Subject: Two-axis cantilever unit for our dispensing cells

Hello,

We build and run glue-dispensing and inspection cells in our own electronics plants, and our own fitters repair them. We need a two-axis cantilever positioning unit: a long horizontal axis bolted to the cell's bed, and an arm across it that carries the tool. Conveyors pass under the arm, so it can be held at one side only. We would take about 500 a year, counting shorter versions that should share its tooling.

Travel is 1,250 mm along the bed and 600 mm along the arm, with a 2 kg tool anywhere in that field. We need 467 mm/s and 1,000 mm/s respectively, reached in 0.1 s, and a return to any point within ±0.02 mm. The cells run two shifts, indoors, with dust and glue drips. Running into an end at full speed must do no damage.

Our beds have M6 threads in two rows 108 mm apart, at 100 mm pitch. Our tool plates hang upright, facing the unit's front end. They take four M6 screws, 75 mm apart across and 65 mm in height, and two 5 mm dowels 65 mm apart on the upright centreline. Two M5 threads for a cable support sit 75 mm apart, 107.7 mm above the centre. With the long axis at its start, the tool face may stand at most 130 mm behind the unit's front end. Nothing may rise more than 320 mm above the bed. Two people lift it in, so 40 kg at most.

Supply is 230 V, with 600 W of motors, to EN 60204-1. Drives and controller stay in our cabinet. A failed unit must unplug, and nobody should be able to plug it in wrongly. Routine greasing must need no cover off.

We aim at €3,000 a unit without the cabinet. You are a machine shop for linear axes, so please plan no press tools for sheet parts and no shimming or hand alignment in assembly.

Regards

## Design

**The arm tries to roll the long axis**

I call the axis on the bed X and the one along the arm Y. The tool's travel ends about 754 mm from the X centreline, so the payload gives 2 × 9.81 × 0.754 = 15 N m. The arm weighs far more than the tool. I expect about 15 kg to move with X, centred some 0.4 m out, which adds 59 N m. So X must carry about 75 N m of roll all day.

For the guide I compare bought profile rails with raceways built into the body. Rails are easy to fit, but each axis needs two of them with their carriages, and the price aim is tight. I choose hardened tracks, 6 × 10 mm, held inside an aluminium extrusion, with the carriage running between them on 5 mm balls. On X the ball lines are 80 mm apart, so each side carries 75 / 0.080 = 940 N. The block is 124 mm long and holds about 23 loaded balls a side, or 40 N each at rest. A body as narrow as Y's has lines 45 mm apart and 18 balls a side, and would put 93 N on each. So X is 120 mm wide and Y 82 mm, but both are one design with shared small parts.

The tool plates hang upright, so the Y slide stands on edge against the wall of a bracket shaped like an upside-down T. The wall is 14 mm thick and its top is 101 mm above the X carriage. At the carriage's edge its bending stress is under 10 MPa, so stiffness matters here and strength does not. Four M6 screws hold the foot and twelve hold the slide. The Y body runs on 155 mm beyond the bracket's end.

**Turning a long screw fast enough**

A toothed-belt axis would be cheaper and faster over 1,250 mm, but belt axes usually repeat to about ±0.05 mm. I take ball screws, 16 mm in diameter with 20 mm lead. They are rolled, because ground ones would strain the price and repeatability does not need their lead accuracy.

The X screw's limit is whirling. With the carriage at its start, 1,375 mm hangs free. Taking a 12.7 mm core and both ends held stiffly, 60 × 22.4 / (2π × 1.375²) × (0.0127 / 4) × 5,170 gives about 1,850 rpm. I allow 80% of that, 1,480 rpm, and 467 mm/s needs 1,400. With one ball bearing at the tail the factor drops from 22.4 to 15.4 and the allowed speed to about 340 mm/s. So X gets a back-to-back angular contact pair at both ends, the tail pair free to slide. Y's screw is short enough for one small tail bearing at 3,000 rpm: its 686 mm of free length allow over 4,000.

X has a 400 W motor and Y a 200 W one, which uses up the 600 W. Thrust is 2π × torque × 0.85 / lead:

- X: 1.27 N m gives 339 N. Moving 17 kg at 4.7 m/s² takes 80 N, and I estimate 170 N with rotor, screw and friction.
- Y: 0.64 N m gives 170 N, against an estimated 125 N.

Both axes are level, so neither needs a brake.

An in-line motor would save the belt stage. But the tool face stands 64.5 mm behind the X bearing housing's front, and a 98.3 mm motor ahead of that makes 163 mm before any coupling. The limit is 130 mm. I fold the motor back beside the slide and drive the screw 1:1 with a 12 mm wide belt, which brings the tool face to 111 mm. Y uses the same arrangement, with its motor above the slide.

**Glue out, grease in, soft ends**

A 0.15 mm stainless strip closes each body. Magnets hold it down, and plastic guides lift it through the carriage. Two nipples in the carriage's sides take the grease gun with every cover on: one feeds both ball circuits, the other the nut.

Polyurethane tubes at the ends are the hard stops. From full speed with rated thrust I estimate that they give 7 mm on X, where 18 mm is free, and 5 mm on Y, where 7 mm is free. Slotted optical switches mark the limits and home.

**No shims, no press tools**

Bodies and arm are 6063 extrusions, so a shorter version needs no new die. In steel the bodies would weigh nearly three times as much and break the 40 kg limit. The tracks go into the body, its lips are rolled over them, and only then are both raceways ground in one holding. Bearing housing and end block each stand on two 4 mm dowels, and the nut pilots in a seat bored in the carriage block. The screw therefore lines up without a feeler gauge.

Tables, plates and end pieces are milled 6061. Carriage blocks are case-hardening steel, milled and ground. Caps, guides and belt covers are moulded, which asks for even walls and draft. Sheet brackets and panels are laser-cut and bent stainless. They are too thin for good threads, so they carry pressed-in nuts.

**Cables that a fitter can unplug**

The lines to the arm run through a chain beside X with a 45 mm bend radius, eight times the thickest cable. The tool's line goes on through a second chain with a 77 mm radius, whose top is 284 mm above the bed. A 100 mm radius would reach at least 316 mm and leave almost nothing under the height limit. That chain's moving end hangs on the tool plate's two M5 threads.

Six M12 sockets sit on a panel beside the X body, each with its own coding, and the X sensors' box stands on top with its own M8 connection. Anodising insulates, so one screw each at motor, motor plate, bearing housing and Y body has a serrated washer that bites through it. A wire through the X chain earths the arm.

**Building and repairing it**

The ball-filled carriage goes into the body with its nut and screw, followed by housing, bearings and end block, then table, strip and covers, sensors, and the belt stage. The finished Y slide is bolted to the arm from behind, and chains and cables come last.

To change a belt, the fitter takes off the cover, slackens the motor plate's four screws and removes one M5 screw. The motor pulley's outer flange comes away and the belt slides off, with both pulleys in place. The motor plate moves in slots to set 50 N a span. It has no jack screw, so this needs a small pulling fixture.

**Check against the brief**

- Travel 1,250 × 600 mm: met, with 10 mm more at each end.
- Conveyors under the arm: 75 mm is free above the bed. Their height must be asked.
- Payload of 2 kg: guide and arm are sized for it at full reach. X's worst ball bears 2.4 GPa at peak thrust, and dents begin at 4.2. Droop at full reach is to be measured.
- Speeds: Y's 1,000 mm/s is met by calculation, X's 467 isn't shown. X has little left below its screw's allowed 1,480 rpm, which takes nut and tail pair as rigid. Their real stiffness must be worked in before release.
- Full speed in 0.1 s: within rated thrust by estimate, to be tested.
- ±0.02 mm: to be tested. The only feedback is in the motors, so belt and screw errors go unseen. Each kelvin lengthens the 1.33 m of X screw between its fixed bearings and the nut at full travel by 1.33 × 11.5 = 15 µm, and no nut preload is specified yet. The nut must be ordered free of play, and the drift in warming up worked out.
- Running into an end: to be tested with 1.3 N m from each drive, on Y twice the rated torque that I reckoned with. Y has only 2 mm in hand. Its buffers' give at that torque is still to be worked out, and above 7 mm they must be longer.
- Bed and tool plate patterns: met, at 108 × 100 mm and 75 × 65 mm. The X chain's fixed end and its tie mounts would need five more small threads in the bed. The beds lack these, so a bent bracket on the X body's ledge carries both, 6 mm above the bed. Each link yields 3° downward, so the chain sinks onto the bed within three links.
- Tool face behind the front end: met, 111 mm against 130.
- Height: met, 284 mm against 320. The X motor's plugs point outward and stand 3 mm outside the belt case. Pointing down, one would hang 6.8 mm below the mounting face, and the bed would need an edge or a recess there.
- Mass: met by estimate, 31 kg and perhaps 35 once every piece is counted, against 40.
- 230 V and 600 W: 400 + 200 W meets the power. The motors are 200 V types, so the cabinet's drives must take 230 V.
- EN 60204-1: earth bonds to be tested on every unit, to 0.1 ohm. The motor cables' 0.5 mm² cores are under the standard's 0.75 for multi-core power cables, and must be thicker.
- Unplugging, greasing with covers on: met, by seven cabinet plugs and two nipples a slide.
- No wrong plugging: met, for the cabinet's cables and within the unit. Three sensor plugs alike on a slide could be swapped, so they have 3, 4 and 5 pins, and each fits only its own socket in the sensor box. The box is made to order for this.
- Two shifts with dust and glue: wear, sealing and the cables' bending life to be tested.
- No press tools, no shimming: met. The balls are picked by gauge to set the preload, and the sealing strip is still smoothed out by hand. That much hand alignment stays open, and needs a laying jig.
- €3,000: not costed, which must be done before release. Rolled screws, built-in raceways and one design in two widths serve it.

Two more weak spots remain. At the motors' peak torque the X belt would pull 3.82 / 0.0159 = 240 N and the Y belt 120 N, more than their pretension can keep tight on the slack side. So both drives are to be limited to 1.3 N m before the first run: that pulls 1.3 / 0.0159 = 82 N, under the 100 N of two spans, and is still twice what full speed in 0.1 s takes. Tooth jump must be tested all the same, above all against the buffers, where the rotor's momentum adds to the pull. And at full travel the chain loops swing out past the ends of both slides, by about 90 mm on X and 60 mm on Y, which the cell must leave free. The buyer has yet to confirm that room.

design.py (build123d, millimetres) builds the pieces and their assembly, and ends with product, the parts list, where each made piece names the folder of its shop programs. Its other words: bodies: what moves as one, the first standing still; joins: how the copies of a body hold; joints: a tree, each at 0 in the pose drawn; stops: copies that meet at the end of a range; loops: pins that close a linkage; couples: gears, screws, belts and cables; cables: drawn only; order: each copy with the way it comes from, and how far; show: about six seconds of the product at work; stands: false if it is held, hung or bolted down; mounted: what a wall, door or bench holds; hosted: borne by the machine named in part_of; bends: pressed aside as the other moves; part_of: the larger machine; yearly: how many are made in a year; spec: the ratings, loads, sizes and flows of such a product; drives: what moves each axis; tools: tool points with their payload. Part 1 of 3:

FILE: design.py
"""XY cantilever robot, strokes 1250 x 600: two embedded-guide ball-screw slides, an arm bracket and two cable chains."""

import math
from collections import defaultdict
from functools import cache
from types import SimpleNamespace

from build123d import *


# ---------------------------------------------------------------------------------------------------------------------
# Sizes. A slide's pieces are drawn with X along the travel from the belt cover, Y across toward the motor, Z up from
# the mounting face.
# ---------------------------------------------------------------------------------------------------------------------
OVERTRAVEL = 10
LEAD = 20
HOLE_PITCH = 100
LEAD_IN = 0.5
PLAY = 0.7  # between the carriage and the body
CLEARANCE = {2.5: 2.9, 3: 3.4, 4: 4.5, 5: 5.5, 6: 6.6}
COUNTERBORE = {4: (8, 4.5), 5: (9.5, 5.5), 6: (11, 6.5)}  # diameter, depth
COUNTERSINK = {3: 7.4, 4: 9.2, 5: 11.4}
CLINCH = {3: (4.2, 6.3, 1.5), 4: (5.4, 7.9, 2)}  # self-clinching nuts: shank and hole, body, height
SERRATED = {4: (7, 0.5), 5: (9, 0.6), 6: (10, 0.7)}  # washers that bite through paint and anodising: diameter, thickness
THREAD_PITCH = {2.5: 0.45, 3: 0.5, 4: 0.7, 5: 0.8, 6: 1, 8: 1.25}

# Body
WALL, LIP, LEDGE_DROP, EDGE = 3.5, 5, 25, 1
FLOOR, RIB_W, RIB_TOP, SHELF_W, RELIEF = 5, 12, 11, 5, 0.7
SIDE_RELIEF = (11, 26.5)
STRIP_T, STRIP_SEAT, STRIP_LAP = 0.15, 0.5, 5.5
STRIP_TAKE_UP = 1  # each way, in open slots under the clamps: the strip is smoothed out before it is clamped
MAGNET_W, MAGNET_T, MAGNET_GROOVE, MAGNET_DEPTH = 3, 1.5, 3.4, 1.7
END_THREAD, BODY_DOWEL_DEPTH, DOWEL_SLOT = 13, 8, 2
END_DOWEL, END_DOWEL_IN = 4, 5  # two in each end of the body set the screw's bearings in line with the raceways

# Ball guide
BALL_D, BALL_Z, BALL_STEP, LOOP_R, RETURN_D = 5, 17, 5.25, 5, 5.4
# Gothic-arch raceways. The worst ball of X bears 1.3 GPa at rest, 2.4 at the motor's peak thrust and 2.7 on a buffer; dents begin at 4.2.
ARCH_R, CONTACT_ANGLE = 0.52 * BALL_D, 45
# The tracks are ground last, rolled into their body and both in one holding; the balls are G10, in gauge steps of 0.001, picked to this preload.
PRELOAD = 0.002
RACE = (BALL_D - PRELOAD) / 2  # from the balls' centres to the flanks
RACE_RELIEF, RACE_MOUTH, RACE_RAMP = 3.3, 2.8, 3  # the raceways open to this radius over this length at each end
GUIDE_GAP = 0.5  # from the balls' centres to the track and to the block
TRACK_W, TRACK_H, TRACK_PRESS, TRACK_PROUD, TRACK_BEVEL, LIP_ROLL = 6, 10, 0.08, 2.5, 1.5, 1.2
TRACK_SHORT = 1.5  # at each end, so that housing and end block seat on the body alone
WIRE_D, WIRE_OUT, WIRE_IN, WIRE_HOOK, WIRE_BEND, WIRE_SLOT, WIRE_SLOT_OUT = 1, 3.25, 12, 2.5, 1.5, 1.5, 3.9
RETURN_L, RETURN_H, RETURN_W, RETURN_SCREW, RETURN_PIN, TONGUE_R = 9.5, 9.4, 18, 15.3, 2, 2.1
GUIDE_R, GUIDE_H, BLOCK_Z = LOOP_R - RETURN_D / 2, 7.2, 12

# Carriage; heights are from the top of the body
TABLE_TOP, COVER_SEAT, COVER_T, CHANNEL_FLOOR, CHANNEL_END, SKIRT = 12, 8.4, 3, 5.5, 2.5, 4
PAD_EDGE_R, WINDOW_GAP = 1.5, 0.3
CHANNEL_STEP, RECESS_TOP, POCKET_R = 9, 7, 3.5
TABLE_DOWEL = 4
DOWEL_FLOAT = 1  # table and arm each stand on one round hole and one slot, so much longer than its dowel
GREASE_X, GREASE_D = 12.5, 2.5
WELL_D, WELL_X, WELL_OUT = 4.2, 19, 1.5  # down to the return bores, and so far outside their axes
GREASE_W, GREASE_DEPTH, NUT_PORT = 3, 1.5, 34  # grooves under the table; from the nut's flange to its oil hole
GREASE_Z = 3.1
SIDE_SCREW_X, SIDE_SCREW_Z = 3.75, -1
RECESS = {-1: (-12, 18), 1: (7, 18)}  # for flag and nipple on the sensors' side, for the nipple on the other
CAP_WALL, CAP_TIP, CAP_LIP = 1.8, 1.6, 0.6
PEG_D, PEG_HOLE, PEG_L, PEG_Z, PEG_LOCK = 2.9, 3.2, 7, -0.5, 4
HUMP_LIFT, HUMP_R, HUMP_SLOPE, HUMP_START = 7.5, 80, 14, 20.5  # the strip's way through the carriage
SHOE_L, SHOE_W, SHOE_IN, SHOE_PEG_Y = 10, 48, 20, 21
LINER_L, LINER_T = 60, 0.25
CLAMP_L, CLAMP_T = 9.5, 1

# Screw and its bearings
SCREW_D, JOURNAL_D, STUB_D, SCREW_BORE = 16, 12, 10, 20
NUT_D, NUT_L, NUT_FLANGE_D, NUT_FLATS, NUT_FLANGE_T, NUT_PCD = 28, 47, 48, 40, 10, 38  # 1620 flange nut; its g6 body pilots in an H7 seat
BEARING_D, BEARING_W, BEARING_STEP, SHOULDER_D = 28, 8, (9, 8), 22  # 7001 pair
# The tail's outer rings slide in the end block. Y has one 6900 and may turn at 4200 rpm. X has a second back-to-back 7001 pair, which holds
# its tail against tilting: the 1375 free at home whirl at about 1850 rpm, and 80% of that is 1480 against the 1400 of full speed.
SINGLE_TAIL = SimpleNamespace(paired=False, d=22, width=6, journal=10, length=9)
PAIRED_TAIL = SimpleNamespace(paired=True, d=BEARING_D, width=2 * BEARING_W, journal=JOURNAL_D, length=31)
RETAINER_D, RETAINER_T, RETAINER_PCD, RETAINER_CSINK = 44, 3.5, 36, 6.8
BEARING_SUNK, RETAINER_GAP = 1, 0.8  # the gap leaves the screws' pull on the outer rings, also of the narrowest matched pair
RETAINER_NOSE = BEARING_SUNK + RETAINER_GAP
SPACER_D, SPACER_BORE, SPACER_L = 17, 12.1, 6
LOCKNUT_D, LOCKNUT_FLATS, LOCKNUT_T, LOCKNUT_NOSE = 22, 19, 8, 2.5
# Polyurethane tubes of 90 Shore A. From full speed, with payload and rated thrust, they give 5 on Y and 7 on X; the nearest hard parts
# stand 7 away at Y's motor end, 9 at its far end and 18 or more on X.
NEAR_BUFFER = (28, 18)  # outside and bore
BUFFER_SEAT, BUFFER_SQUEEZE = 5, 0.8
TAIL_IN, TAIL_FLOAT = 8, 2
LEAD_NOTCH = (9, 4)  # across the top of the X slide's ends, for the sensor leads
STEP_R, END_CHAMFER, SPIGOT_R = 4.5, 0.8, 3
SPIGOT_PLAY = 0.4  # the spigot leads each end onto its dowels

# Belt stage
CASE_W, CASE_R, COVER_H, PLATE_T = 62.5, 2.5, 34.5, 12
CASE_END = COVER_H + PLATE_T
COVER_WALL, COVER_SEAT_T, COVER_DRAFT, COVER_EDGE_R, CROWN, BAND_W, BAND_IN, BAND_STEP = 2.2, 2.5, 1, 3, 5, 15, 31, 0.4
CORNER_IN, CORNER_Z, CORNER_R, CORNER_DEPTH = 4.5, 26, 4.5, 16.7
PLATE_SCREW, TENSION, PULLEY_HOLE = (15, 23), 1, 40
TEETH, BELT_PITCH, BELT_W, BELT_BACK, PITCH_OFFSET = 20, 5, 12, 1.6, 0.57  # HTD 5M
PITCH_R = TEETH * BELT_PITCH / (2 * math.pi)
PULLEY_R, TOOTH_R, TOOTH_SINK = PITCH_R - PITCH_OFFSET, 1.55, 0.6
# Only the motor's pulley has flanges, and its outer one comes off with one screw: the belt slides on and off along the teeth
SCREW_PULLEY = SimpleNamespace(bore=STUB_D, hub_d=24, hub_l=7, flange_t=0, teeth_l=14, collar_l=4, length=25)
MOTOR_PULLEY = SimpleNamespace(bore=14, hub_d=28, hub_l=13, flange_t=1.5, teeth_l=13, collar_l=0, length=27.5)
FLANGE_D, FLANGE_T, FLANGE_PILOT, FLANGE_PLAY = 36, 3, 1, 0.06
STUB_END = 8
KEYS = {10: (3, 1.8, 1.4, 18), 14: (5, 3, 2.3, 22)}  # DIN 6885: width, depth in the shaft and in the hub, length

# Servo motor, 60 flange: 50 pilot, 70 hole circle, 14 x 30 shaft with an M5 centre
MOTOR_W, MOTOR_FLANGE, PILOT_D, PILOT_L, MOTOR_PCD, SHAFT_D, SHAFT_L = 60, 7, 50, 3, 70, MOTOR_PULLEY.bore, 30
SHAFT_COLLAR_D, SHAFT_SHOULDER, SHAFT_THREAD_L = 17, 4, 10
PULLEY_FACE = CASE_END - SHAFT_SHOULDER - MOTOR_PULLEY.length
BELT_X = PULLEY_FACE + MOTOR_PULLEY.teeth_l / 2
POWER_PLUG = (37, 6, 35.8)  # from the motor's back, across, below its axis
ENCODER_PLUG = (11.5, -11, 34.5)
PLUG_REACH = 38.8  # below the motor's axis

# Sensors; heights are from the ledge
HOLDER_L, HOLDER_W, HOLDER_T, HOLDER_Z, HOLDER_TOP, HOLDER_SCREW_Z, HOLDER_SCREW_X = 53, 17.5, 1.5, 2, 18, 14.5, (4.5, 49)
SENSOR_OUT, SENSOR_X, SENSOR_BEAM, SENSOR_SCREW, SENSOR_W, SENSOR_H, SENSOR_LEAD = 10, 49, 6.5, 3.5, 13.6, 15.5, (34.5, 2.5)
HOLDER_SLOT, TIE_HOLE = (11, 4), (4, 4.7, 2.5)
FLAG_L, FLAG_T, FLAG_UP, FLAG_DOWN = 14, 1, 3.5, 13.5
SENSOR_BOX = SimpleNamespace(size=(22, 46, 13), ports=(-16.5, -5.5, 5.5, 16.5), port_z=7, screws=(-10, 10), screw_x=5)  # three sensors and the trunk
PLUG_D, PLUG_L, PLUG_THREAD_L = 9.5, 26, 7  # M8 x 1
PLUGS = {"Sensor plug 3 pins": 3, "Sensor plug 4 pins": 4, "Sensor plug 5 pins": 5, "Trunk plug": 6}  # in the order of the box's ports; each fits its own socket only


def slide(**sizes):
    """One slide's own sizes, and those that follow from them."""
    s = SimpleNamespace(**sizes)
    s.start = CASE_END + s.housing_t
    s.end = s.start + s.length
    s.track_l = s.length - 2 * TRACK_SHORT
    s.ledge = s.top - LEDGE_DROP
    s.inner = s.upper / 2 - WALL
    s.ball_y = s.inner - TRACK_PROUD - GUIDE_GAP
    s.opening = s.strip_w - 2 * STRIP_LAP
    s.magnet_y = s.strip_w / 2 - STRIP_LAP / 2
    s.neck = s.opening / 2 - 1
    s.channel = s.strip_w / 2 + PLAY
    s.flag_y = s.upper / 2 + SENSOR_OUT
    s.recess_y = s.flag_y - FLAG_T / 2
    free = OVERTRAVEL + s.block_l / 2 - BUFFER_SEAT
    s.housing_spigot = s.home - free - s.near_l - NUT_FLANGE_T - s.start
    s.end_spigot = s.end - s.home - s.stroke - free - s.far_l
    s.tail_depth = TAIL_IN + s.tail.length + TAIL_FLOAT
    s.columns = [s.first_hole + k * HOLE_PITCH for k in range(s.holes)]
    s.holders = [(s.home - HOLDER_L, 1), (s.home + s.home_holder[0], s.home_holder[1])]
    far = s.home + s.stroke + HOLDER_L - SENSOR_X + SENSOR_BEAM
    s.holders.append((far - s.far_way * (SENSOR_X - SENSOR_BEAM), s.far_way))
    s.table_screws = [(x * (s.block_l / 2 - SHOE_IN), y * (s.neck - 5.5)) for x in (-1, 0, 1) for y in (-1, 1)]
    s.table_dowels = [(x * (s.block_l / 2 - SHOE_IN), 0) for x in (-1, 1)]
    s.wells = [(WELL_X, y * (s.ball_y - 2 * LOOP_R + WELL_OUT)) for y in (-1, 1)]
    s.nut_port = (NUT_PORT - s.block_l / 2, 0)
    s.cover_screws = [(x * s.pad_x / 2, y * s.pad_y) for x in (-1, 1) for y in (-1, 1)]
    s.corners = [(y, z * CORNER_Z) for y in (s.case[0] + CORNER_IN, s.case[1] - CORNER_IN) for z in (-1, 1)]
    s.end_screws = [(side * y, z) for y, z in s.end_holes for side in (-1, 1)]
    s.end_dowels = [(side * s.end_dowel[0], s.end_dowel[1]) for side in (-1, 1)]
    return s


X_SLIDE = slide(
    name="X", stroke=1250, width=120, upper=93, top=63, axis=32, strip_w=84, foot=26, motor_y=100, case=(-47, 135.5),
    length=1510, housing_t=24.5, end_t=25, home=201, block_l=124, cap_l=24, motor_l=98.3, motor_turn=90,  # the motor's plugs point outward, clear of the bed
    near_l=35, far_l=35, far_buffer=(38, 29), tail=PAIRED_TAIL, end_dowel=(53, 18),  # the far buffer passes over the tail's bearings
    home_holder=(23, 1),  # the second mounting screw stands free between the limit and the home switch
    holes=15, first_hole=45, hole_y=54, hole_d=6.8, hole_thread=(8, 16), dowel=6, far_way=-1, clamp_y=30,
    housing_w=93, housing_top=63, end_holes=((54.5, 31), (45.3, 7.2)), end_thread=5, panel=True,
    table_w=118, cap_taper=8.5, pad_x=42, pad_y=51.5, pad=(18, 12), pad_thread=(6, 16), pad_dowel=6)
Y_SLIDE = slide(
    name="Y", stroke=600, width=82, upper=58, top=66, axis=42, strip_w=49, foot=20, motor_y=80, case=(-31, 115),
    length=790, housing_t=13, end_t=15, home=153.5, block_l=94, cap_l=20.5, motor_l=76.6, motor_turn=0, home_holder=(HOLDER_L, -1),
    near_l=20, far_l=26, far_buffer=(34, 23), tail=SINGLE_TAIL, end_dowel=(35, 20),
    holes=8, first_hole=25, hole_y=34, hole_d=5.4, hole_thread=(6, 15), dowel=5, far_way=1, clamp_y=15,
    housing_w=63, housing_top=73, end_holes=((35, 33), (35, 8)), end_thread=4, panel=False,
    table_w=81, cap_taper=6, pad_x=37.5, pad_y=32.5, pad=(16, 12.6), pad_thread=(6, 8), pad_dowel=5)

BED_Z = 0  # the machine's bed, on which the X body stands; nothing hangs below it

# Arm bracket: X along the arm from the X centreline, Y from the middle of the X carriage, Z from its top
ARM_Z = X_SLIDE.top + TABLE_TOP
ARM_FROM, ARM_TO, FOOT_T, ARM_AXIS, ARM_TOP = -59, 694.5, 13.5, 60, 101
FOOT_FRONT, FOOT_BACK, WALL_FRONT, WALL_BACK = -56, 60, -12, 2
FOOT_END, CUTBACK, ROOT_R, VOID_R, FOOT_CHAMFER, WALL_RELIEF = 60.5, 20, 4, 1.5, 2, 22.5
ARM_VOIDS = [(-33, -16, 3, 10.5), (6, 12, 3, 10.5), (-8, -1, 37, 53), (-8, -1, 67, 83)]
ARM_COLUMNS = [Y_SLIDE.start + x for x in Y_SLIDE.columns[:6]]
ARM_PORTS, ARM_PORT_Z = (21.5, 54), 7.5
ARM_DOWEL_DEPTH = 9.5
LEAD_HOLE = (17, 45, 18)  # along, up, diameter; chamfered for the leads, behind the Y belt case
TRAY_Y = (WALL_BACK + FOOT_BACK) / 2
ARM_BOX, ARM_EARTH = (145, TRAY_Y), (-15, 54)  # the Y sensors' box and the earth screw, on the tray

# Cable chains
CHAIN_PITCH, CHAIN_H, CHAIN_SIDE, CHAIN_BAR, CHAIN_PIN, CHAIN_END_L = 33.3, 28, 6.75, 3.5, 10, 37
LUG_AT, LUG_D = 9.5, 4  # the joints between the links, and their stops
CHAIN_SAG = 3
CHAIN_SCREW = (27, 12)  # back from the end fitting's pin, and to each side
X_CHAIN = SimpleNamespace(name="X", inside=50, radius=45, links=27, fixed=(930, 20), moving=(337, 117), across=-96)
Y_CHAIN = SimpleNamespace(name="Y", inside=38, radius=77, links=24, fixed=(325, ARM_Z + FOOT_T + 14), moving=(178.5, 270), across=X_SLIDE.home + TRAY_Y)
TIE_SIZE, TIE_PITCH, TIE_BACK = (15, 10, 7), 16, 52  # a tie through each mount grips the cables; the ties are left out

# Sheet brackets
SHEET_T = 2
X_BRACKET = SimpleNamespace(start=213, end=328, out=-128, knee=4.5, bottom=76)
Y_BRACKET = SimpleNamespace(length=90, flange=21.5, radius=5, corner=3, hole_down=13.3, hole_d=5.5,
                            back=149, thickness=3)
# Holds the X chain's fixed end 6 above the bed, which leaves room for the nuts. The chain's lower run is drawn level; in use it sinks onto the bed.
# The web stands between two of the body's mounting screws, and beyond it only the foot runs on under the chain.
CHAIN_FOOT = SimpleNamespace(start=838, end=921, web=-62.5, web_end=890, screws=(848, 880))

# Socket box: the panel, the cover under it and the X body's side shut the sockets' backs in
PANEL = SimpleNamespace(start=522, length=280, inner=-51, out=-123, bottom=1, socket_z=19.5, screws=(46, 246), screw_x=-55.5, notch=(13, 9),
                        studs=((-98, 88), (-98, 144), (-78, 236)), sensor_box=(-92, 200))
COVER = SimpleNamespace(flange=20, front=PANEL.out + SHEET_T + 0.2, back=-X_SLIDE.width / 2 - 0.5, relief=(2.3, 5), screw_y=9, screw_x=(-111, -70))
GLAND_D, GLAND_FLATS, GLAND_THREAD_L, GLAND_L, GLAND_BORE, GLAND_LANE, GLAND_NUT_T = 20, 24, 8, 26, 5.6, 3.4, 3.5
GLANDS = [(-91, -1), (-76, 1), (-106, 1)]  # across, and in which end of the cover; each takes the cables of two sockets, in their order
LUG_T, LUG_REACH = 0.8, 14
SOCKET_D, SOCKET_PLAY, SOCKET_BACK, SOCKET_FIRST, SOCKET_PITCH = 12, 0.3, 10, 56, 28
# Every socket has a coding of its own, so that each plug fits one only: what is bought, and the angle of its key
SOCKETS = {"X power": ("panel inlet M12, S-coded, 3 poles + earth (PE), 630 V 12 A", 45),
           "X encoder": ("panel socket M12, A-coded, 8 pins, 30 V 2 A", 0),
           "Y power": ("panel inlet M12, K-coded, 4 poles + earth (PE), 630 V 12 A", 135),
           "Y encoder": ("panel socket M12, X-coded, 8 pins, 50 V 0.5 A", 90),
           "Tool line": ("panel socket M12, Y-coded, 2 power and 4 signal pins, 30 V 6 A", 180),
           "Y sensor": ("panel socket M12, B-coded, 5 pins, 60 V 4 A", 270)}
SOCKET_Y = {name: SOCKET_FIRST + k * SOCKET_PITCH for k, name in enumerate(SOCKETS)}

# Cables, and the clips that hold them to the X body between its mounting screws
MOTOR_CABLE, SENSOR_CABLE, TRUNK_CABLE, TOOL_CABLE, EARTH_WIRE = 5.5, 2.5, 4, 4.5, 3
CLIP_L, CLIP_FOOT, CLIP_T = 12, 8, 1.2
LEAD_CLIPS, LEAD_CLIP_Z = (166, 366, 536, 866, 1066, 1266, 1466), 47
CABLE_CLIPS, CABLE_CLIP_Z = (250, 340, 430), 10
# The Y sensors' long leads lie in clips on the arm's ledge, under the slide and open to the front
ARM_CLIPS, ARM_CLIP_Y = (140, 310, 480, 650), WALL_FRONT - ROOT_R - CLIP_FOOT - 1

MIN_Z, MAX_Z = (Align.CENTER, Align.CENTER, Align.MIN), (Align.CENTER, Align.CENTER, Align.MAX)
WAYS = {"+x": Rot(0, -90, 0), "-x": Rot(0, 90, 0), "+y": Rot(90, 0, 0), "-y": Rot(-90, 0, 0), "+z": Rot(180, 0, 0), "-z": Rot(0, 0, 0)}


# ---------------------------------------------------------------------------------------------------------------------
# Features that many pieces share
# ---------------------------------------------------------------------------------------------------------------------
def toward(way, *point):
    """The place of a screw or hole at that point, running that way."""
    return Pos(*point) * WAYS[way]


def both_sides(half):
    """A symmetric outline from its right half."""
    return [*half, *((-y, z, *r) for y, z, *r in reversed(half))]


def circle_of(diameter, count=4, first=45):
    turns = [math.radians(first + k * 360 / count) for k in range(count)]
    return [(diameter / 2 * math.cos(a), diameter / 2 * math.sin(a)) for a in turns]


def outline(corners):
    """A face through corners (x, y) or (x, y, radius)."""
    with BuildSketch() as face:
        Polygon(*[c[:2] for c in corners], align=None)
        for x, y, radius in (c for c in corners if len(c) > 2):
            fillet(face.vertices().sort_by_distance((x, y, 0))[0], radius)
    return face.sketch


def rectangle(x0, x1, y0, y1, *radius):
    return [(x0, y0, *radius), (x1, y0, *radius), (x1, y1, *radius), (x0, y1, *radius)]


def cuboid(x0, x1, y0, y1, z0, z1):
    return Solid.make_box(abs(x1 - x0), abs(y1 - y0), abs(z1 - z0), Plane((min(x0, x1), min(y0, y1), min(z0, z1))))


def hole(d, depth, thread=0, cbore=None, csink=0, point=False, point_angle=140):
    """The room of one hole, running down from z = 0. thread: the tapped length at diameter d, with the core drilled on to depth."""
    core = d - THREAD_PITCH[d] if thread else d
    steps = [(cbore[0] / 2, 0), (cbore[0] / 2, -cbore[1]), (d / 2, -cbore[1])] if cbore else [(csink / 2, 0), (d / 2, (d - csink) / 2)] if csink else [(d / 2, 0)]
    if 0 < thread < depth:
        steps += [(d / 2, -thread), (core / 2, -thread)]
    else:
        core = d
    tip = core / 2 / math.tan(math.radians(point_angle / 2)) if point else 0
    section = Face(Wire.make_polygon([(r, 0, z) for r, z in [(0, 0), *steps, (core / 2, -depth), (0, -depth - tip)]]))
    return Solid.revolve(section, 360, Axis.Z)


def tapped(d, length):
    """A blind thread, drilled three pitches deeper."""
    return hole(d, length + 3 * THREAD_PITCH[d], length, point=True)


def reamed(d, length):
    """A blind H7 dowel hole with a lead-in."""
    return hole(d, length, csink=d + 0.6).fuse(hole(d - 0.2, length + 0.8, point=True))


def turned(*profile):
    """A solid of revolution about Z through (radius, z)."""
    return Solid.revolve(Face(Wire.make_polygon([(r, 0, z) for r, z in profile])), 360, Axis.Z)


def folded(line, thickness, radius):
    """The section of a bent sheet along the corners of its middle line."""
    with BuildSketch() as section:
        with BuildLine() as edge:
            FilletPolyline(*line, radius=radius + thickness / 2)
            offset(amount=thickness / 2, side=Side.BOTH, kind=Kind.INTERSECTION)
        make_face()
        for end, before in ((line[0], line[1]), (line[-1], line[-2])):
            way = Vector(*end) - Vector(*before)
            with Locations(Pos(*end) * Rot(0, 0, math.degrees(math.atan2(way.Y, way.X)))):
                Rectangle(thickness, 1.2 * thickness, align=(Align.MIN, Align.CENTER), mode=Mode.SUBTRACT)
    return section.sketch


# ---------------------------------------------------------------------------------------------------------------------
# Slide: body, tracks and strip
# ---------------------------------------------------------------------------------------------------------------------
def track_seat(s, rolled, stock):
    """Round a track from above to below: with its lips rolled onto the track's bevels, or still open with their beads."""
    back, grip, lip = s.ball_y + GUIDE_GAP + TRACK_W, (TRACK_H - TRACK_PRESS) / 2, s.ball_y + GUIDE_GAP + TRACK_BEVEL - LIP_ROLL
    high, low = BALL_Z + grip, BALL_Z - grip
    if rolled:
        seat = [(lip, high - LIP_ROLL), (lip + LIP_ROLL, high), (back, high), (back, low), (lip + LIP_ROLL, low), (lip, low + LIP_ROLL), (lip, RIB_TOP)]
    else:
        above, below = lip - LIP_ROLL ** 2 / TRACK_BEVEL, lip - LIP_ROLL ** 2 / (low - RIB_TOP)
        seat = [(above, high), (above, high - stock), (back - stock, high - stock), (back - stock, low + stock), (lip, low + stock), (lip, low), (below, RIB_TOP)]
    return [(s.inner, high + 2 * TRACK_BEVEL), (lip, high + TRACK_BEVEL), *dict.fromkeys(seat)]


def body_section(s, rolled=True, stock=0):
    w, u, top, seat = s.width / 2, s.upper / 2, s.top, s.top - STRIP_SEAT
    low, high = SIDE_RELIEF
    outer, inner = s.magnet_y + MAGNET_GROOVE / 2, s.magnet_y - MAGNET_GROOVE / 2
    half = [(w - s.foot - RELIEF, RELIEF), (w - s.foot, 0), (w - EDGE, 0), (w, EDGE), (w, low), (w - RELIEF, low + RELIEF), (w - RELIEF, high - RELIEF), (w, high),
            (w, s.ledge - EDGE), (w - EDGE, s.ledge), (u, s.ledge), (u, top - 1.5), (u - 1.5, top), (s.strip_w / 2 + 0.3, top), (s.strip_w / 2 + 0.3, seat),
            (outer, seat), (outer, seat - MAGNET_DEPTH), (inner, seat - MAGNET_DEPTH), (inner, seat), (s.opening / 2, seat), (s.opening / 2, top - LIP), (s.inner, top - LIP),
            *track_seat(s, rolled, stock), (s.inner - SHELF_W, RIB_TOP), (s.inner - SHELF_W - 3, FLOOR), (RIB_W / 2 + 3, FLOOR), (RIB_W / 2, RIB_TOP)]
    return both_sides(half)


def holder_screws(s):
    return [x + way * d for x, way in s.holders for d in HOLDER_SCREW_X]


def panel_screws():
    return [PANEL.start + d for d in PANEL.screws]


def body(s, rolled=True):
    thread, depth = s.hole_thread
    with BuildPart() as part:
        with BuildSketch(Plane.YZ):
            Polygon(*body_section(s, rolled), align=None)
        extrude(amount=s.length)
        with Locations(*[toward("+z", x, side * s.hole_y, 0) for x in s.columns for side in (-1, 1)]):
            add(hole(thread, depth + 3, depth), mode=Mode.SUBTRACT)
        with Locations(*[(x, side * s.hole_y, s.ledge) for x in s.columns for side in (-1, 1)]):
            add(hole(s.hole_d, s.ledge - depth - 3), mode=Mode.SUBTRACT)
        with Locations(*[toward("+z", x, 0, RELIEF) for x in s.columns[:2]]):
            add(reamed(s.dowel, BODY_DOWEL_DEPTH - RELIEF), mode=Mode.SUBTRACT)
        with BuildSketch():
            with Locations((s.columns[-1], 0)):
                SlotOverall(s.dowel + DOWEL_SLOT, s.dowel)
        extrude(amount=BODY_DOWEL_DEPTH, mode=Mode.SUBTRACT)
        with Locations(*[toward(way, x, y, z) for way, x in (("+x", 0), ("-x", s.length)) for y, z in s.end_screws]):
            add(tapped(s.end_thread, END_THREAD), mode=Mode.SUBTRACT)
        with Locations(*[toward(way, x, y, z) for way, x in (("+x", 0), ("-x", s.length)) for y, z in s.end_dowels]):
            add(hole(END_DOWEL, END_DOWEL_IN, csink=END_DOWEL + 0.6, point=True, point_angle=118), mode=Mode.SUBTRACT)
        with Locations(*[toward("+y", x - s.start, -s.upper / 2, s.ledge + HOLDER_SCREW_Z) for x in holder_screws(s)]):
            add(hole(3, WALL), mode=Mode.SUBTRACT)
        if s.panel:
            with Locations(*[(x - s.start, -PANEL.screw_x, s.ledge) for x in (*panel_screws(), *CHAIN_FOOT.screws)]):
                add(tapped(4, 10), mode=Mode.SUBTRACT)
    return part.part


def raceway(relief):
    """The room of a row of balls: two gothic arches that touch each ball at four points, with a slot in their roots for the grinding wheel."""
    with BuildSketch() as section:
        Rectangle(2 * BALL_D, 2 * BALL_D)
        for centre in circle_of(2 * (ARCH_R - RACE), first=CONTACT_ANGLE):
            with Locations(centre):
                Circle(ARCH_R, mode=Mode.INTERSECT)
        Rectangle(2 * relief, WIRE_SLOT)
    return section.sketch


def race_mouth():
    """The ramp that leads the balls into a raceway and under their preload."""
    return turned((0, 0), (RACE_MOUTH, 0), (2 * RACE - RACE_MOUTH, -2 * RACE_RAMP), (0, -2 * RACE_RAMP))


def track(s):
    """Hardened raceway, about the line of the loaded balls; the slot clears the retaining wire."""
    with BuildPart() as part:
        with BuildSketch(Plane.YZ) as section:
            Polygon(*rectangle(GUIDE_GAP, GUIDE_GAP + TRACK_W, -TRACK_H / 2, TRACK_H / 2), align=None)
            chamfer(section.vertices().group_by(Axis.X)[0], TRACK_BEVEL)
            add(raceway(WIRE_SLOT_OUT), mode=Mode.SUBTRACT)
        extrude(amount=s.track_l)
        with Locations(toward("+x", 0, 0, 0), toward("-x", s.track_l, 0, 0)):
            add(race_mouth(), mode=Mode.SUBTRACT)
    return part.part


def magnet_strip(s):
    with BuildPart() as part:
        Box(s.length, MAGNET_W, MAGNET_T, align=(Align.MIN, Align.CENTER, Align.MIN))
    return part.part


def strip_line(s):
    middle, foot, z = s.home - s.start, s.block_l / 2 + HUMP_START, STRIP_T / 2
    crest = foot - HUMP_LIFT / math.tan(math.radians(HUMP_SLOPE))
    return [(STRIP_TAKE_UP, z), (middle - foot, z), (middle - crest, z + HUMP_LIFT), (middle + crest, z + HUMP_LIFT), (middle + foot, z), (s.length - STRIP_TAKE_UP, z)]


def sealing_strip(s):
    with BuildPart() as part:
        with BuildSketch(Plane.XZ):
            add(folded(strip_line(s), STRIP_T, HUMP_R))
        extrude(amount=s.strip_w / 2, both=True)
        with BuildSketch():
            with Locations(*[(x, side * s.clamp_y) for x in (0, s.length) for side in (-1, 1)]):
                SlotCenterToCenter(CLAMP_L + 2 * STRIP_TAKE_UP, CLEARANCE[4])
        extrude(amount=STRIP_T, mode=Mode.SUBTRACT)
    return part.part


def strip_liner(s):
    """Sliding tape under the top cover, where the strip arches up between its guides."""
    with BuildPart() as part:
        Box(LINER_L, s.strip_w, LINER_T, align=MAX_Z)
    return part.part


def strip_clamp(s):
    with BuildPart() as part:
        with BuildSketch():
            RectangleRounded(CLAMP_L, s.strip_w, 1)
            with Locations((0, s.clamp_y), (0, -s.clamp_y)):
                Circle(CLEARANCE[4] / 2, mode=Mode.SUBTRACT)
        extrude(amount=CLAMP_T)
    return part.part


# ---------------------------------------------------------------------------------------------------------------------
# Slide: carriage
# ---------------------------------------------------------------------------------------------------------------------
def block_pockets(s):
    """Lightening pockets in the wide block's sides: from, to, bottom, top, floor."""
    return [(-s.block_l, WELL_X - 7, 25, 51, 22), (WELL_X + 7, s.block_l, 25, 51, 22)] if s.ball_y > 30 else []


def carriage_block(s):
    """Hardened block with the raceways, the return bores and the nut's seat."""
    end, side, top, back = s.block_l / 2, s.ball_y - GUIDE_GAP, s.top + PLAY, s.ball_y - 2 * LOOP_R
    with BuildPart() as part:
        with BuildSketch(Plane.YZ):
            Polygon(*both_sides([(side, BLOCK_Z), (side, s.top - LIP - 1), (s.neck, s.top - LIP - 1), (s.neck, top)]), align=None)
            with Locations((s.ball_y, BALL_Z), (-s.ball_y, BALL_Z)):
                add(raceway(RACE_RELIEF), mode=Mode.SUBTRACT)
            with Locations((back, BALL_Z), (-back, BALL_Z)):
                Circle(RETURN_D / 2, mode=Mode.SUBTRACT)
            with Locations((0, s.axis)):
                Circle(SCREW_BORE / 2, mode=Mode.SUBTRACT)
        extrude(amount=end, both=True)
        for x0, x1, z0, z1, floor in block_pockets(s):
            for way in (-1, 1):
                with BuildSketch(Plane.XZ.offset(way * floor)):
                    add(outline(rectangle(x0, x1, z0, z1, 7)))
                extrude(amount=way * side, mode=Mode.SUBTRACT)
        with Locations(toward("+x", -end, 0, s.axis)):
            add(hole(NUT_D, NUT_L + 1, csink=NUT_D + 2 * LEAD_IN), mode=Mode.SUBTRACT)
        with Locations(*[toward("+x", -end, y, s.axis + z) for y, z in circle_of(NUT_PCD)]):
            add(tapped(5, 11.5), mode=Mode.SUBTRACT)
        for way, x in (("+x", -end), ("-x", end)):
            with Locations(*[toward(way, x, k * (s.ball_y - RETURN_SCREW), BALL_Z) for k in (-1, 1)]):
                add(tapped(2.5, 6), mode=Mode.SUBTRACT)
            with Locations(*[toward(way, x, k * (s.ball_y - LOOP_R), BALL_Z) for k in (-1, 1)]):
                add(hole(RETURN_PIN, 3.5, point=True), mode=Mode.SUBTRACT)
            with Locations(*[toward(way, x, k * s.ball_y, BALL_Z) for k in (-1, 1)]):
                add(race_mouth(), mode=Mode.SUBTRACT)
        with Locations(*[(x, y, top) for x, y in s.table_screws]):
            add(tapped(5, 8.5), mode=Mode.SUBTRACT)
        with Locations(*[(x, y, top) for x, y in s.table_dowels]):
            add(reamed(TABLE_DOWEL, 6), mode=Mode.SUBTRACT)
        with Locations(*[(x, y, top) for x, y in s.wells]):
            add(hole(WELL_D, top - BALL_Z - 1.5, point=True), mode=Mode.SUBTRACT)
        with Locations((*s.nut_port, top)):
            add(hole(GREASE_W, top - s.axis - NUT_D / 2 + 1), mode=Mode.SUBTRACT)
    return part.part


def grease_ways(s):
    """Grooves under the table, shut by the block's ground top. One nipple feeds both ball circuits by ways of equal length, the other the nut alone."""
    back = s.ball_y - 2 * LOOP_R
    return [[(GREASE_X, -back), (GREASE_X, 0), (WELL_X, 0)], s.wells, [(GREASE_X, back), (0, 0), s.nut_port]]


def pad_places(s):
    return [(x * s.pad_x, y * s.pad_y) for x in (-1, 0, 1) for y in (-1, 1)]


def peg_y(s):
    return s.upper / 2 + 4.5


def carriage_table(s):
    """Tool face on six pads; the strip runs through its channel."""
    end, half, top, skirt = s.block_l / 2, s.table_w / 2, s.top, s.upper / 2 + PLAY
    floor, back = top + CHANNEL_FLOOR, s.ball_y - 2 * LOOP_R
    thread, depth = s.pad_thread
    with BuildPart() as part:
        with BuildSketch(Plane.YZ):
            Polygon(*both_sides([(skirt, top + PLAY), (skirt, top - SKIRT), (half, top - SKIRT), (half, top + COVER_SEAT), (s.channel, top + COVER_SEAT), (s.channel, floor)]), align=None)
        extrude(amount=end, both=True)
        with BuildSketch(Plane.XY.offset(top + COVER_SEAT)):
            with Locations(*pad_places(s)):
                RectangleRounded(*s.pad, PAD_EDGE_R)
        extrude(amount=TABLE_TOP - COVER_SEAT)
        with BuildSketch(Plane.XY.offset(top + CHANNEL_END)):
            with Locations((end, 0), (-end, 0)):
                RectangleRounded(2 * CHANNEL_STEP, 2 * s.channel, POCKET_R)
        extrude(amount=TABLE_TOP, mode=Mode.SUBTRACT)
        for side in (-1, 1):
            with BuildSketch(Plane.XZ.offset(-side * s.recess_y)):
                add(outline(rectangle(*RECESS[side], top - 3 * SKIRT, top + RECESS_TOP, POCKET_R)))
            extrude(amount=-side * 5, mode=Mode.SUBTRACT)
        with Locations(*[(x, y, top + TABLE_TOP) for x, y in pad_places(s) if x]):
            add(hole(thread, depth) if depth >= TABLE_TOP + SKIRT else hole(thread, depth + 2, depth, point=True), mode=Mode.SUBTRACT)
        with Locations(*[(x, y, top + TABLE_TOP) for x, y in pad_places(s) if not x]):
            add(reamed(s.pad_dowel, 7), mode=Mode.SUBTRACT)
        with Locations(*[(x, y, top + COVER_SEAT) for x, y in s.cover_screws]):
            add(tapped(3, 6.2), mode=Mode.SUBTRACT)
        with Locations(*[(x, y, floor) for x, y in s.table_screws]):
            add(hole(CLEARANCE[5], CHANNEL_FLOOR, csink=COUNTERSINK[5]), mode=Mode.SUBTRACT)
        with Locations((*s.table_dowels[0], floor)):
            add(hole(TABLE_DOWEL, CHANNEL_FLOOR), mode=Mode.SUBTRACT)
        with BuildSketch(Plane.XY.offset(floor)):
            with Locations(s.table_dowels[1]):
                SlotOverall(TABLE_DOWEL + DOWEL_FLOAT, TABLE_DOWEL)
        extrude(amount=-CHANNEL_FLOOR, mode=Mode.SUBTRACT)
        with Locations(*[(x * (end - SHOE_IN), y * SHOE_PEG_Y, floor) for x in (-1, 1) for y in (-1, 1)]):
            add(hole(PEG_HOLE, CHANNEL_FLOOR), mode=Mode.SUBTRACT)
        with Locations(*[toward(way, x, side * peg_y(s), top + PEG_Z) for way, x in (("+x", -end), ("-x", end)) for side in (-1, 1)]):
            add(hole(PEG_HOLE, PEG_L + 0.5, point=True, point_angle=118), mode=Mode.SUBTRACT)
        for way, side in (("+y", -1), ("-y", 1)):
            with Locations(*[toward(way, x, side * half, top + SIDE_SCREW_Z) for x in (-SIDE_SCREW_X, SIDE_SCREW_X)]):
                add(hole(3, half - skirt), mode=Mode.SUBTRACT)
            with Locations(*[toward(way, k * (end - PEG_LOCK), side * half, top + PEG_Z) for k in (-1, 1)]):
                add(hole(3, half - peg_y(s)), mode=Mode.SUBTRACT)
            with Locations(toward(way, GREASE_X, side * s.recess_y, top + GREASE_Z)):
                add(tapped(4, 6), mode=Mode.SUBTRACT)
                add(hole(GREASE_D, s.recess_y - back + 1.5, point=True), mode=Mode.SUBTRACT)
            with Locations(toward("+z", GREASE_X, side * back, top + PLAY)):
                add(hole(GREASE_W, GREASE_Z - PLAY + 0.5, point=True), mode=Mode.SUBTRACT)
        with BuildSketch(Plane.XY.offset(top + PLAY)):
            for way in grease_ways(s):
                for a, b in zip(way, way[1:]):
                    SlotCenterPoint((Vector(a) + Vector(b)) / 2, b, GREASE_W)
        extrude(amount=GREASE_DEPTH, mode=Mode.SUBTRACT)
    return part.part


def top_cover(s):
    with BuildPart() as part:
        with BuildSketch():
            Rectangle(s.block_l, s.table_w)
            with Locations(*pad_places(s)):
                RectangleRounded(s.pad[0] + 2 * WINDOW_GAP, s.pad[1] + 2 * WINDOW_GAP, PAD_EDGE_R + WINDOW_GAP, mode=Mode.SUBTRACT)
        extrude(amount=COVER_T)
        with Locations(*[(x, y, COVER_T) for x, y in s.cover_screws]):
            add(hole(CLEARANCE[3], COVER_T, csink=COUNTERSINK[3]), mode=Mode.SUBTRACT)
    return part.part


def cap_form(s, wall=0.0):
    """The carriage cap's outside, or with a wall the room in it; X from the table's end, Z from the body's top."""
    half, length, rise = s.table_w / 2, s.cap_l - wall, s.cap_l * math.tan(math.radians(1))
    part_way, below = length / s.cap_l, 1 if wall else 0
    root = rectangle(wall - half, half - wall, -SKIRT - below, COVER_SEAT - wall)
    tip_half = half - s.cap_taper * part_way - wall
    tip = rectangle(-tip_half, tip_half, rise - SKIRT - below, COVER_SEAT + (CAP_TIP - COVER_SEAT) * part_way - wall)
    with BuildPart() as form:
        for x, corners in ((0, root), (length, tip)):
            with BuildSketch(Plane.YZ.offset(x)):
                Polygon(*corners, align=None)
        loft(ruled=True)
        fillet(form.edges().group_by(Axis.X)[-1].filter_by(Axis.Z), 3 - wall)
    return form.part


def carriage_cap(s):
    """Hood that leads the strip back down to its magnets; set screws hold its two pegs in the table."""
    room = cap_form(s, CAP_WALL)
    with BuildPart() as part:
        add(cap_form(s))
        add(room, mode=Mode.SUBTRACT)
        with BuildSketch(Plane.YZ):
            with Locations((peg_y(s), 3), (-peg_y(s), 3)):
                Rectangle(PEG_D + 0.5, 10.6)
        ribs = extrude(amount=s.cap_l, taper=-1, mode=Mode.PRIVATE)
        add(ribs & cap_form(s, CAP_WALL / 2))
        add(cuboid(0, s.cap_l, -s.upper / 2 - PLAY, s.upper / 2 + PLAY, -2 * SKIRT, CAP_LIP), mode=Mode.SUBTRACT)
        with Locations(*[toward("-x", 0, side * peg_y(s), PEG_Z) for side in (-1, 1)]):
            add(turned((0, 0), (PEG_D / 2, 0), (PEG_D / 2, 0.5 - PEG_L), (PEG_D / 2 - 0.4, -PEG_L), (0, -PEG_L)))
    return part.part


def make_strip_guide():
    """Shoe that lifts the strip over the table's floor; its pegs take the drag, and the strip keeps it down."""
    with BuildPart() as part:
        Box(SHOE_L, SHOE_W, HUMP_LIFT - STRIP_SEAT - CHANNEL_FLOOR - 0.1, align=MIN_Z)
        chamfer(part.edges().group_by(Axis.Z)[-1].filter_by(Axis.Y), 0.6)
        with Locations((0, SHOE_PEG_Y), (0, -SHOE_PEG_Y)):
            add(turned((0, 0), (PEG_D / 2, 0), (PEG_D / 2, -3.5), (PEG_D / 2 - 0.4, -4), (0, -4)))
    return part.part


def return_cap_blank():
    """The cap's block, the tongue that scoops the balls out of the track, and the slot and pocket for the wire's hook."""
    floor, bottom, near, far = RETURN_L - WIRE_D - 0.2, RETURN_L - WIRE_HOOK - 1, WIRE_D / 2 + 0.05 - WIRE_IN, -WIRE_D / 2 - 0.15 - WIRE_IN
    with BuildPart() as blank:
        with BuildSketch(Plane.YZ):
            add(outline(rectangle(-RETURN_W, -GUIDE_GAP, -RETURN_H / 2, RETURN_H / 2, 0.8)))
        extrude(amount=RETURN_L, taper=0.6)
        with BuildSketch(Plane.YZ):
            Circle(TONGUE_R)
        extrude(amount=RETURN_L, taper=0.6)
        with BuildSketch():
            add(outline([(RETURN_L, far), (RETURN_L, WIRE_OUT), (floor, WIRE_OUT), (floor, near, WIRE_BEND - WIRE_D / 2), (bottom, near), (bottom, far)]))
        extrude(amount=WIRE_D / 2 + 0.03, both=True, mode=Mode.SUBTRACT)
    return blank.part


def make_return_cap():
    """Turns the balls from the raceway into the return bore; about the line of the loaded balls."""
    with BuildPart() as part:
        add(return_cap_blank())
        with BuildSketch(Plane((0, -LOOP_R, 0), x_dir=(-1, 0, 0), z_dir=(0, 1, 0))):
            SlotCenterToCenter(2 * LOOP_R, RETURN_D)
            Rectangle(2 * GUIDE_R + 0.06, GUIDE_H + 0.1)
            split(bisect_by=Plane.YZ)
        revolve(axis=Axis((0, -LOOP_R, 0), (0, 0, 1)), mode=Mode.SUBTRACT)
        with Locations(toward("-x", RETURN_L, -RETURN_SCREW, 0)):
            add(hole(CLEARANCE[2.5] - 0.2, RETURN_L), mode=Mode.SUBTRACT)
    return part.part


def make_return_guide():
    """Inner wall of the balls' turn; its pin locates the return cap."""
    with BuildPart() as part:
        Cylinder(GUIDE_R, GUIDE_H)
        split(bisect_by=Plane.YZ)
        with Locations(WAYS["-x"]):
            add(turned((0, 0), (RETURN_PIN / 2 - 0.07, 0), (RETURN_PIN / 2 - 0.07, -2.2), (RETURN_PIN / 2 - 0.3, -2.5), (0, -2.5)))
    return part.part


def wire_reach(s):
    return s.block_l / 2 + RETURN_L - WIRE_D / 2 - 0.15


def retaining_wire(s):
    """Keeps the loaded balls in the block; its two hooks spring into pockets in the return caps."""
    x, leg = wire_reach(s), WIRE_OUT + WIRE_IN
    with BuildPart() as part:
        with BuildLine() as path:
            FilletPolyline((WIRE_HOOK - x, -leg), (-x, -leg), (-x, 0), (x, 0), (x, -leg), (x - WIRE_HOOK, -leg), radius=WIRE_BEND)
        with BuildSketch(Plane((WIRE_HOOK - x, -leg, 0), z_dir=(-1, 0, 0))):
            Circle(WIRE_D / 2)
        sweep(path=path.line)
    return part.part


def ball_places(s):
    """One circuit, from the line of the loaded balls: (x, inward)."""
    straight, turn = s.block_l, math.pi * LOOP_R
    count = int(2 * (straight + turn) / BALL_STEP)
    places = []
    for k in range(count):
        run, back = divmod(k * 2 * (straight + turn) / count + 1, straight + turn)[::-1]
        angle = max(run - straight, 0) / LOOP_R
        x, y = min(run, straight) - straight / 2 + LOOP_R * math.sin(angle), LOOP_R * math.cos(angle)
        places.append((-x, LOOP_R + y) if back else (x, LOOP_R - y))
    return places


def make_flag():
    with BuildPart() as part:
        with BuildSketch():
            add(outline(rectangle(-FLAG_L / 2, FLAG_L / 2, -FLAG_DOWN, FLAG_UP, 1)))
            with Locations((SIDE_SCREW_X, 0), (-SIDE_SCREW_X, 0)):
                Circle(CLEARANCE[3] / 2, mode=Mode.SUBTRACT)
        extrude(amount=FLAG_T)
    return part.part


# ---------------------------------------------------------------------------------------------------------------------
# Slide: ends, screw and bearings
# ---------------------------------------------------------------------------------------------------------------------
def end_outline(s, upper, top):
    w, u, bottom = s.width / 2 - 0.5, upper / 2, 0.5
    return both_sides([(w - EDGE, bottom), (w, bottom + EDGE), (w, s.ledge - EDGE), (w - EDGE, s.ledge), (u, s.ledge, STEP_R), (u, top - EDGE), (u - EDGE, top)])


def spigot_outline(s):
    half = s.opening / 2 - SPIGOT_PLAY
    return rectangle(-half, half, RIB_TOP + SPIGOT_PLAY, s.top - STRIP_SEAT, SPIGOT_R)


def open_counterbores(s):
    """The end screws whose counterbores run out at the side."""
    return [(y, z) for y, z in s.end_screws if abs(y) + COUNTERBORE[s.end_thread][0] / 2 > s.width / 2 - 1.5]


def end_piece(s, thickness, spigot, upper, top, tube):
    """What bearing housing and end block have in common: the plate lies before X = 0, the spigot in the body."""
    (bore, depth), seat = COUNTERBORE[s.end_thread], tube[0] - BUFFER_SQUEEZE
    with BuildPart() as part:
        with BuildSketch(Plane.YZ):
            add(outline(end_outline(s, upper, top)))
        extrude(amount=-thickness)
        chamfer(part.faces().sort_by(Axis.X)[0].edges(), END_CHAMFER)
        with BuildSketch(Plane.YZ):
            add(outline(spigot_outline(s)))
        extrude(amount=spigot)
        chamfer(part.faces().sort_by(Axis.X)[-1].edges(), LEAD_IN)
        with Locations(*[toward("+x", -thickness, y, z) for y, z in s.end_screws]):
            add(hole(CLEARANCE[s.end_thread], thickness, cbore=(bore, depth)), mode=Mode.SUBTRACT)
        for y, z in open_counterbores(s):
            add(cuboid(-thickness, depth - thickness, y, 2 * y, z - bore / 2, z + bore / 2), mode=Mode.SUBTRACT)
        with Locations(*[toward("-x", 0, y, z) for y, z in s.end_dowels]):
            add(reamed(END_DOWEL, END_DOWEL_IN + 1), mode=Mode.SUBTRACT)
        with Locations(*[(CLAMP_L / 2, side * s.clamp_y, s.top - STRIP_SEAT) for side in (-1, 1)]):
            add(tapped(4, 8.5), mode=Mode.SUBTRACT)
        with Locations(toward("-x", spigot, 0, s.axis)):
            add(hole(seat, BUFFER_SEAT, csink=seat + 2 * LEAD_IN), mode=Mode.SUBTRACT)
        if s.panel:
            add(cuboid(-2 - LEAD_NOTCH[0], -2, -upper, upper, top - LEAD_NOTCH[1], top), mode=Mode.SUBTRACT)
    return part.part


def plate_screws():
    return [(y * PLATE_SCREW[0], z * PLATE_SCREW[1]) for y in (-1, 1) for z in (-1, 1)]


def bearing_housing(s):
    with BuildPart() as part:
        add(end_piece(s, s.housing_t, s.housing_spigot, s.housing_w, s.housing_top, NEAR_BUFFER))
        with Locations(toward("+x", -s.housing_t, 0, s.axis)):
            add(hole(BEARING_D, BEARING_SUNK + 2 * BEARING_W, csink=BEARING_D + 2 * LEAD_IN), mode=Mode.SUBTRACT)
            add(hole(SHOULDER_D, s.housing_t + s.housing_spigot), mode=Mode.SUBTRACT)
        with Locations(*[toward("+x", -s.housing_t, y, s.axis + z) for y, z in circle_of(RETAINER_PCD, first=0)]):
            add(tapped(3, 7.5), mode=Mode.SUBTRACT)
        with Locations(*[toward("+x", -s.housing_t, y, s.axis + z) for y, z in plate_screws()]):
            add(tapped(5, 9.5), mode=Mode.SUBTRACT)
    return part.part


def end_block(s):
    with BuildPart() as part:
        add(end_piece(s, s.end_t, s.end_spigot, s.upper, s.top, s.far_buffer))
        with Locations(toward("-x", s.end_spigot - BUFFER_SEAT, 0, s.axis)):
            add(hole(s.tail.d, s.tail_depth - BUFFER_SEAT, csink=s.tail.d + 2 * LEAD_IN), mode=Mode.SUBTRACT)
    return part.part


def buffer(tube, length):
    with BuildPart() as part:
        Cylinder(tube[0] / 2, length, align=MIN_Z)
        Hole(tube[1] / 2)
    return part.part


def make_bearing_retainer():
    """Clamps the outer rings; its nose pilots in their bore."""
    nose = BEARING_D / 2 - 0.05
    with BuildPart() as part:
        add(turned((SHOULDER_D / 2, -RETAINER_NOSE), (nose - 0.3, -RETAINER_NOSE), (nose, 0.3 - RETAINER_NOSE), (nose, 0), (RETAINER_D / 2, 0),
                   (RETAINER_D / 2, RETAINER_T - LEAD_IN), (RETAINER_D / 2 - LEAD_IN, RETAINER_T), (SHOULDER_D / 2, RETAINER_T)))
        with Locations(*[(x, y, RETAINER_T) for x, y in circle_of(RETAINER_PCD, first=0)]):
            add(hole(CLEARANCE[3], RETAINER_T, csink=RETAINER_CSINK), mode=Mode.SUBTRACT)
    return part.part


def make_bearing_spacer():
    with BuildPart() as part:
        Cylinder(SPACER_D / 2, SPACER_L, align=MIN_Z)
        Hole(SPACER_BORE / 2)
    return part.part

def tail_x(s):
    return s.end - s.end_spigot + TAIL_IN


STUB_SHOULDER = STUB_END + SCREW_PULLEY.length
BEARING_X = CASE_END + BEARING_SUNK


def key_seat(shaft, x):
    width, depth, _, length = KEYS[shaft]
    with BuildPart() as seat:
        with BuildSketch(Plane.XY.offset(shaft / 2 - depth)):
            with Locations((x + length / 2, 0)):
                SlotOverall(length, width)
        extrude(amount=width)
    return seat.part


def ball_screw(s):
    """Bought rolled, 16 x 20, with its ends machined: keyed stub, M12 x 1, journals, and at the tail M12 x 1 or a DIN 6799 groove."""
    # Its ball groove is drawn plain
    stub, journal, shoulder, tail, r = STUB_D / 2, JOURNAL_D / 2, BEARING_X + 2 * BEARING_W, tail_x(s), s.tail.journal / 2
    clip, tip, step = tail + s.tail.width, tail + s.tail.length, 0.1 if s.tail.paired else 1.2
    groove = [] if s.tail.paired else [(clip, r), (clip, 4), (clip + 1.05, 4), (clip + 1.05, r)]
    with BuildPart() as part:
        with BuildSketch():
            Polygon((STUB_END, 0), (STUB_END, stub - LEAD_IN), (STUB_END + LEAD_IN, stub - 0.01), (STUB_SHOULDER, stub - 0.01), (STUB_SHOULDER, journal - LEAD_IN),
                    (STUB_SHOULDER + LEAD_IN, journal), (shoulder, journal), (shoulder, SCREW_D / 2), (tail - step, SCREW_D / 2), (tail, SCREW_D / 2 - step), (tail, r),
                    *groove, (tip - LEAD_IN, r), (tip, r - LEAD_IN), (tip, 0), align=None)
        revolve(axis=Axis.X)
        add(key_seat(STUB_D, STUB_END + 1), mode=Mode.SUBTRACT)
    return part.part


def ball_nut():
    """A groove round its body leads the grease to its oil hole."""
    with BuildPart() as part:
        with BuildSketch(Plane.YZ):
            Circle(NUT_FLANGE_D / 2)
            Rectangle(NUT_FLANGE_D, NUT_FLATS, mode=Mode.INTERSECT)
            with Locations(*circle_of(NUT_PCD)):
                Circle(CLEARANCE[5] / 2, mode=Mode.SUBTRACT)
        extrude(amount=-NUT_FLANGE_T)
        with BuildSketch(Plane.YZ):
            Circle(NUT_D / 2 - 0.01)
        extrude(amount=NUT_L)
        chamfer(part.edges().sort_by(Axis.X)[-1], LEAD_IN)
        with BuildSketch(Plane.YZ.offset(NUT_PORT)):
            Circle(NUT_D)
            Circle(NUT_D / 2 - 1, mode=Mode.SUBTRACT)
        extrude(amount=2, both=True, mode=Mode.SUBTRACT)
        with Locations((NUT_PORT, 0, NUT_D / 2)):
            add(hole(GREASE_W, NUT_D / 2), mode=Mode.SUBTRACT)
        with Locations(WAYS["+x"]):
            Hole(SCREW_D / 2 + 0.04)
    return part.part


def bearing_ring(inner, outer, width):
    with BuildPart() as part:
        Cylinder(outer / 2, width, align=MIN_Z)
        Hole(inner / 2)
    return part.part


def thrust_ring(outer):
    """A ring of a 7001; Z = 0 faces outward in a back-to-back pair."""
    gap, rim, (high, low) = 0.05 * outer, BEARING_D / 2 if outer else JOURNAL_D / 2, BEARING_STEP
    with BuildPart() as part:
        add(turned((rim, 0), (high + gap, 0), (high + gap, BEARING_W / 2 + gap), (low + gap, BEARING_W / 2 + gap), (low + gap, BEARING_W), (rim, BEARING_W)))
    return part.part


# ---------------------------------------------------------------------------------------------------------------------
# Slide: belt stage. These pieces have Z = 0 on the screw's axis.
# ---------------------------------------------------------------------------------------------------------------------
def case_outline(s):
    return rectangle(*s.case, -CASE_W / 2, CASE_W / 2, CASE_R)


def motor_plate(s):
    """Carries the motor, and slides on the retainer to tension the belt; X = 0 is its motor face."""
    with BuildPart() as part:
        with BuildSketch(Plane.YZ):
            add(outline(case_outline(s)))
            SlotCenterToCenter(2 * TENSION, RETAINER_D + 0.2, mode=Mode.SUBTRACT)
            with Locations(*plate_screws()):
                SlotCenterToCenter(2 * TENSION, CLEARANCE[5], mode=Mode.SUBTRACT)
            with Locations(*[(s.motor_y + y, z) for y, z in circle_of(MOTOR_PCD)]):
                Circle(2.5, mode=Mode.SUBTRACT)
        extrude(amount=-PLATE_T)
        with Locations(toward("-x", 0, s.motor_y, 0)):
            add(hole(PILOT_D, PILOT_L + 0.5, csink=PILOT_D + 2 * LEAD_IN), mode=Mode.SUBTRACT)
            add(hole(PULLEY_HOLE, PLATE_T), mode=Mode.SUBTRACT)
        with Locations(*[toward("+x", -PLATE_T, y, z) for y, z in s.corners]):
            add(tapped(3, 8.2), mode=Mode.SUBTRACT)
    return part.part


def cover_form(s, wall=0.0):
    """The belt cover's outside, or with a wall the room in it; the rim lies on Z = 0 and X runs along it."""
    (x0, x1), height, run = s.case, COVER_H - BAND_STEP - wall, 50
    with BuildPart() as form:
        with BuildSketch():
            add(outline(rectangle(x0 + wall, x1 - wall, wall - CASE_W / 2, CASE_W / 2 - wall, CASE_R if not wall else 1.2)))
        extrude(amount=height, taper=COVER_DRAFT)
        with BuildPart(mode=Mode.INTERSECT):
            for z, width in ((-1, BAND_W + 2 * run), (height - run * math.tan(math.radians(CROWN)), BAND_W + 2 * run), (height, BAND_W)):
                with BuildSketch(Plane.XY.offset(z)):
                    with Locations(((x0 + x1) / 2, 0)):
                        SlotCenterToCenter(x1 - x0 - 2 * BAND_IN, width)
            loft(ruled=True)
    return form.part


def corner_form(s, grow, z0, z1, taper):
    """The four corners round the cover's screws, from z0 to z1."""
    middle, r = sum(s.case) / 2, CORNER_R + grow
    with BuildPart() as form:
        with BuildSketch(Plane.XY.offset(z0)):
            with Locations(*[(x + math.copysign(10, x - middle), y + math.copysign(10, y)) for x, y in s.corners]):
                RectangleRounded(20 + 2 * r, 20 + 2 * r, r)
        extrude(amount=z1 - z0, taper=taper)
    return form.part


def cover_recesses(s):
    return corner_form(s, 0, COVER_H - CORNER_DEPTH, COVER_H + 1, -COVER_DRAFT)


def cover_skin(s):
    with BuildPart() as skin:
        add(cover_form(s))
        add(cover_recesses(s), mode=Mode.SUBTRACT)
        rim = [e for e in skin.edges() if e.center().Z > COVER_H - 4.4 and (abs(e.center().Y) > CASE_W / 2 - 0.8 or min(abs(e.center().X - x) for x in s.case) < 0.8)]
        fillet(rim, COVER_EDGE_R)
        with BuildSketch(Plane.XY.offset(COVER_H)):
            with Locations((sum(s.case) / 2, 0)):
                SlotCenterToCenter(s.case[1] - s.case[0] - 2 * BAND_IN, BAND_W - 0.2)
        extrude(amount=-BAND_STEP)
    return skin.part


def cover_hollows(s):
    """The belt's room, the rooms under the screws' seats, and the screws' holes."""
    seat, room = COVER_H - CORNER_DEPTH, cover_form(s, COVER_WALL)
    return [room - corner_form(s, COVER_WALL - 0.2, -1, COVER_H, -COVER_DRAFT), room & corner_form(s, 0, -1, seat - COVER_SEAT_T, COVER_DRAFT),
            *[Pos(x, y, seat) * hole(CLEARANCE[3], COVER_SEAT_T) for x, y in s.corners]]


def belt_cover(s):
    with BuildPart() as part:
        add(cover_skin(s))
        for hollow in cover_hollows(s):
            add(hollow, mode=Mode.SUBTRACT)
    return part.part


def tooth_gap():
    """One gap of the pulley, lying along +X: its corners beyond the rim and where the flanks meet the round root."""
    centre, flare = PULLEY_R - TOOTH_SINK, math.radians(15)
    root = (centre - TOOTH_R * math.sin(flare), TOOTH_R * math.cos(flare))
    return centre, root, (root[0] + 4 * math.cos(flare), root[1] + 4 * math.sin(flare))
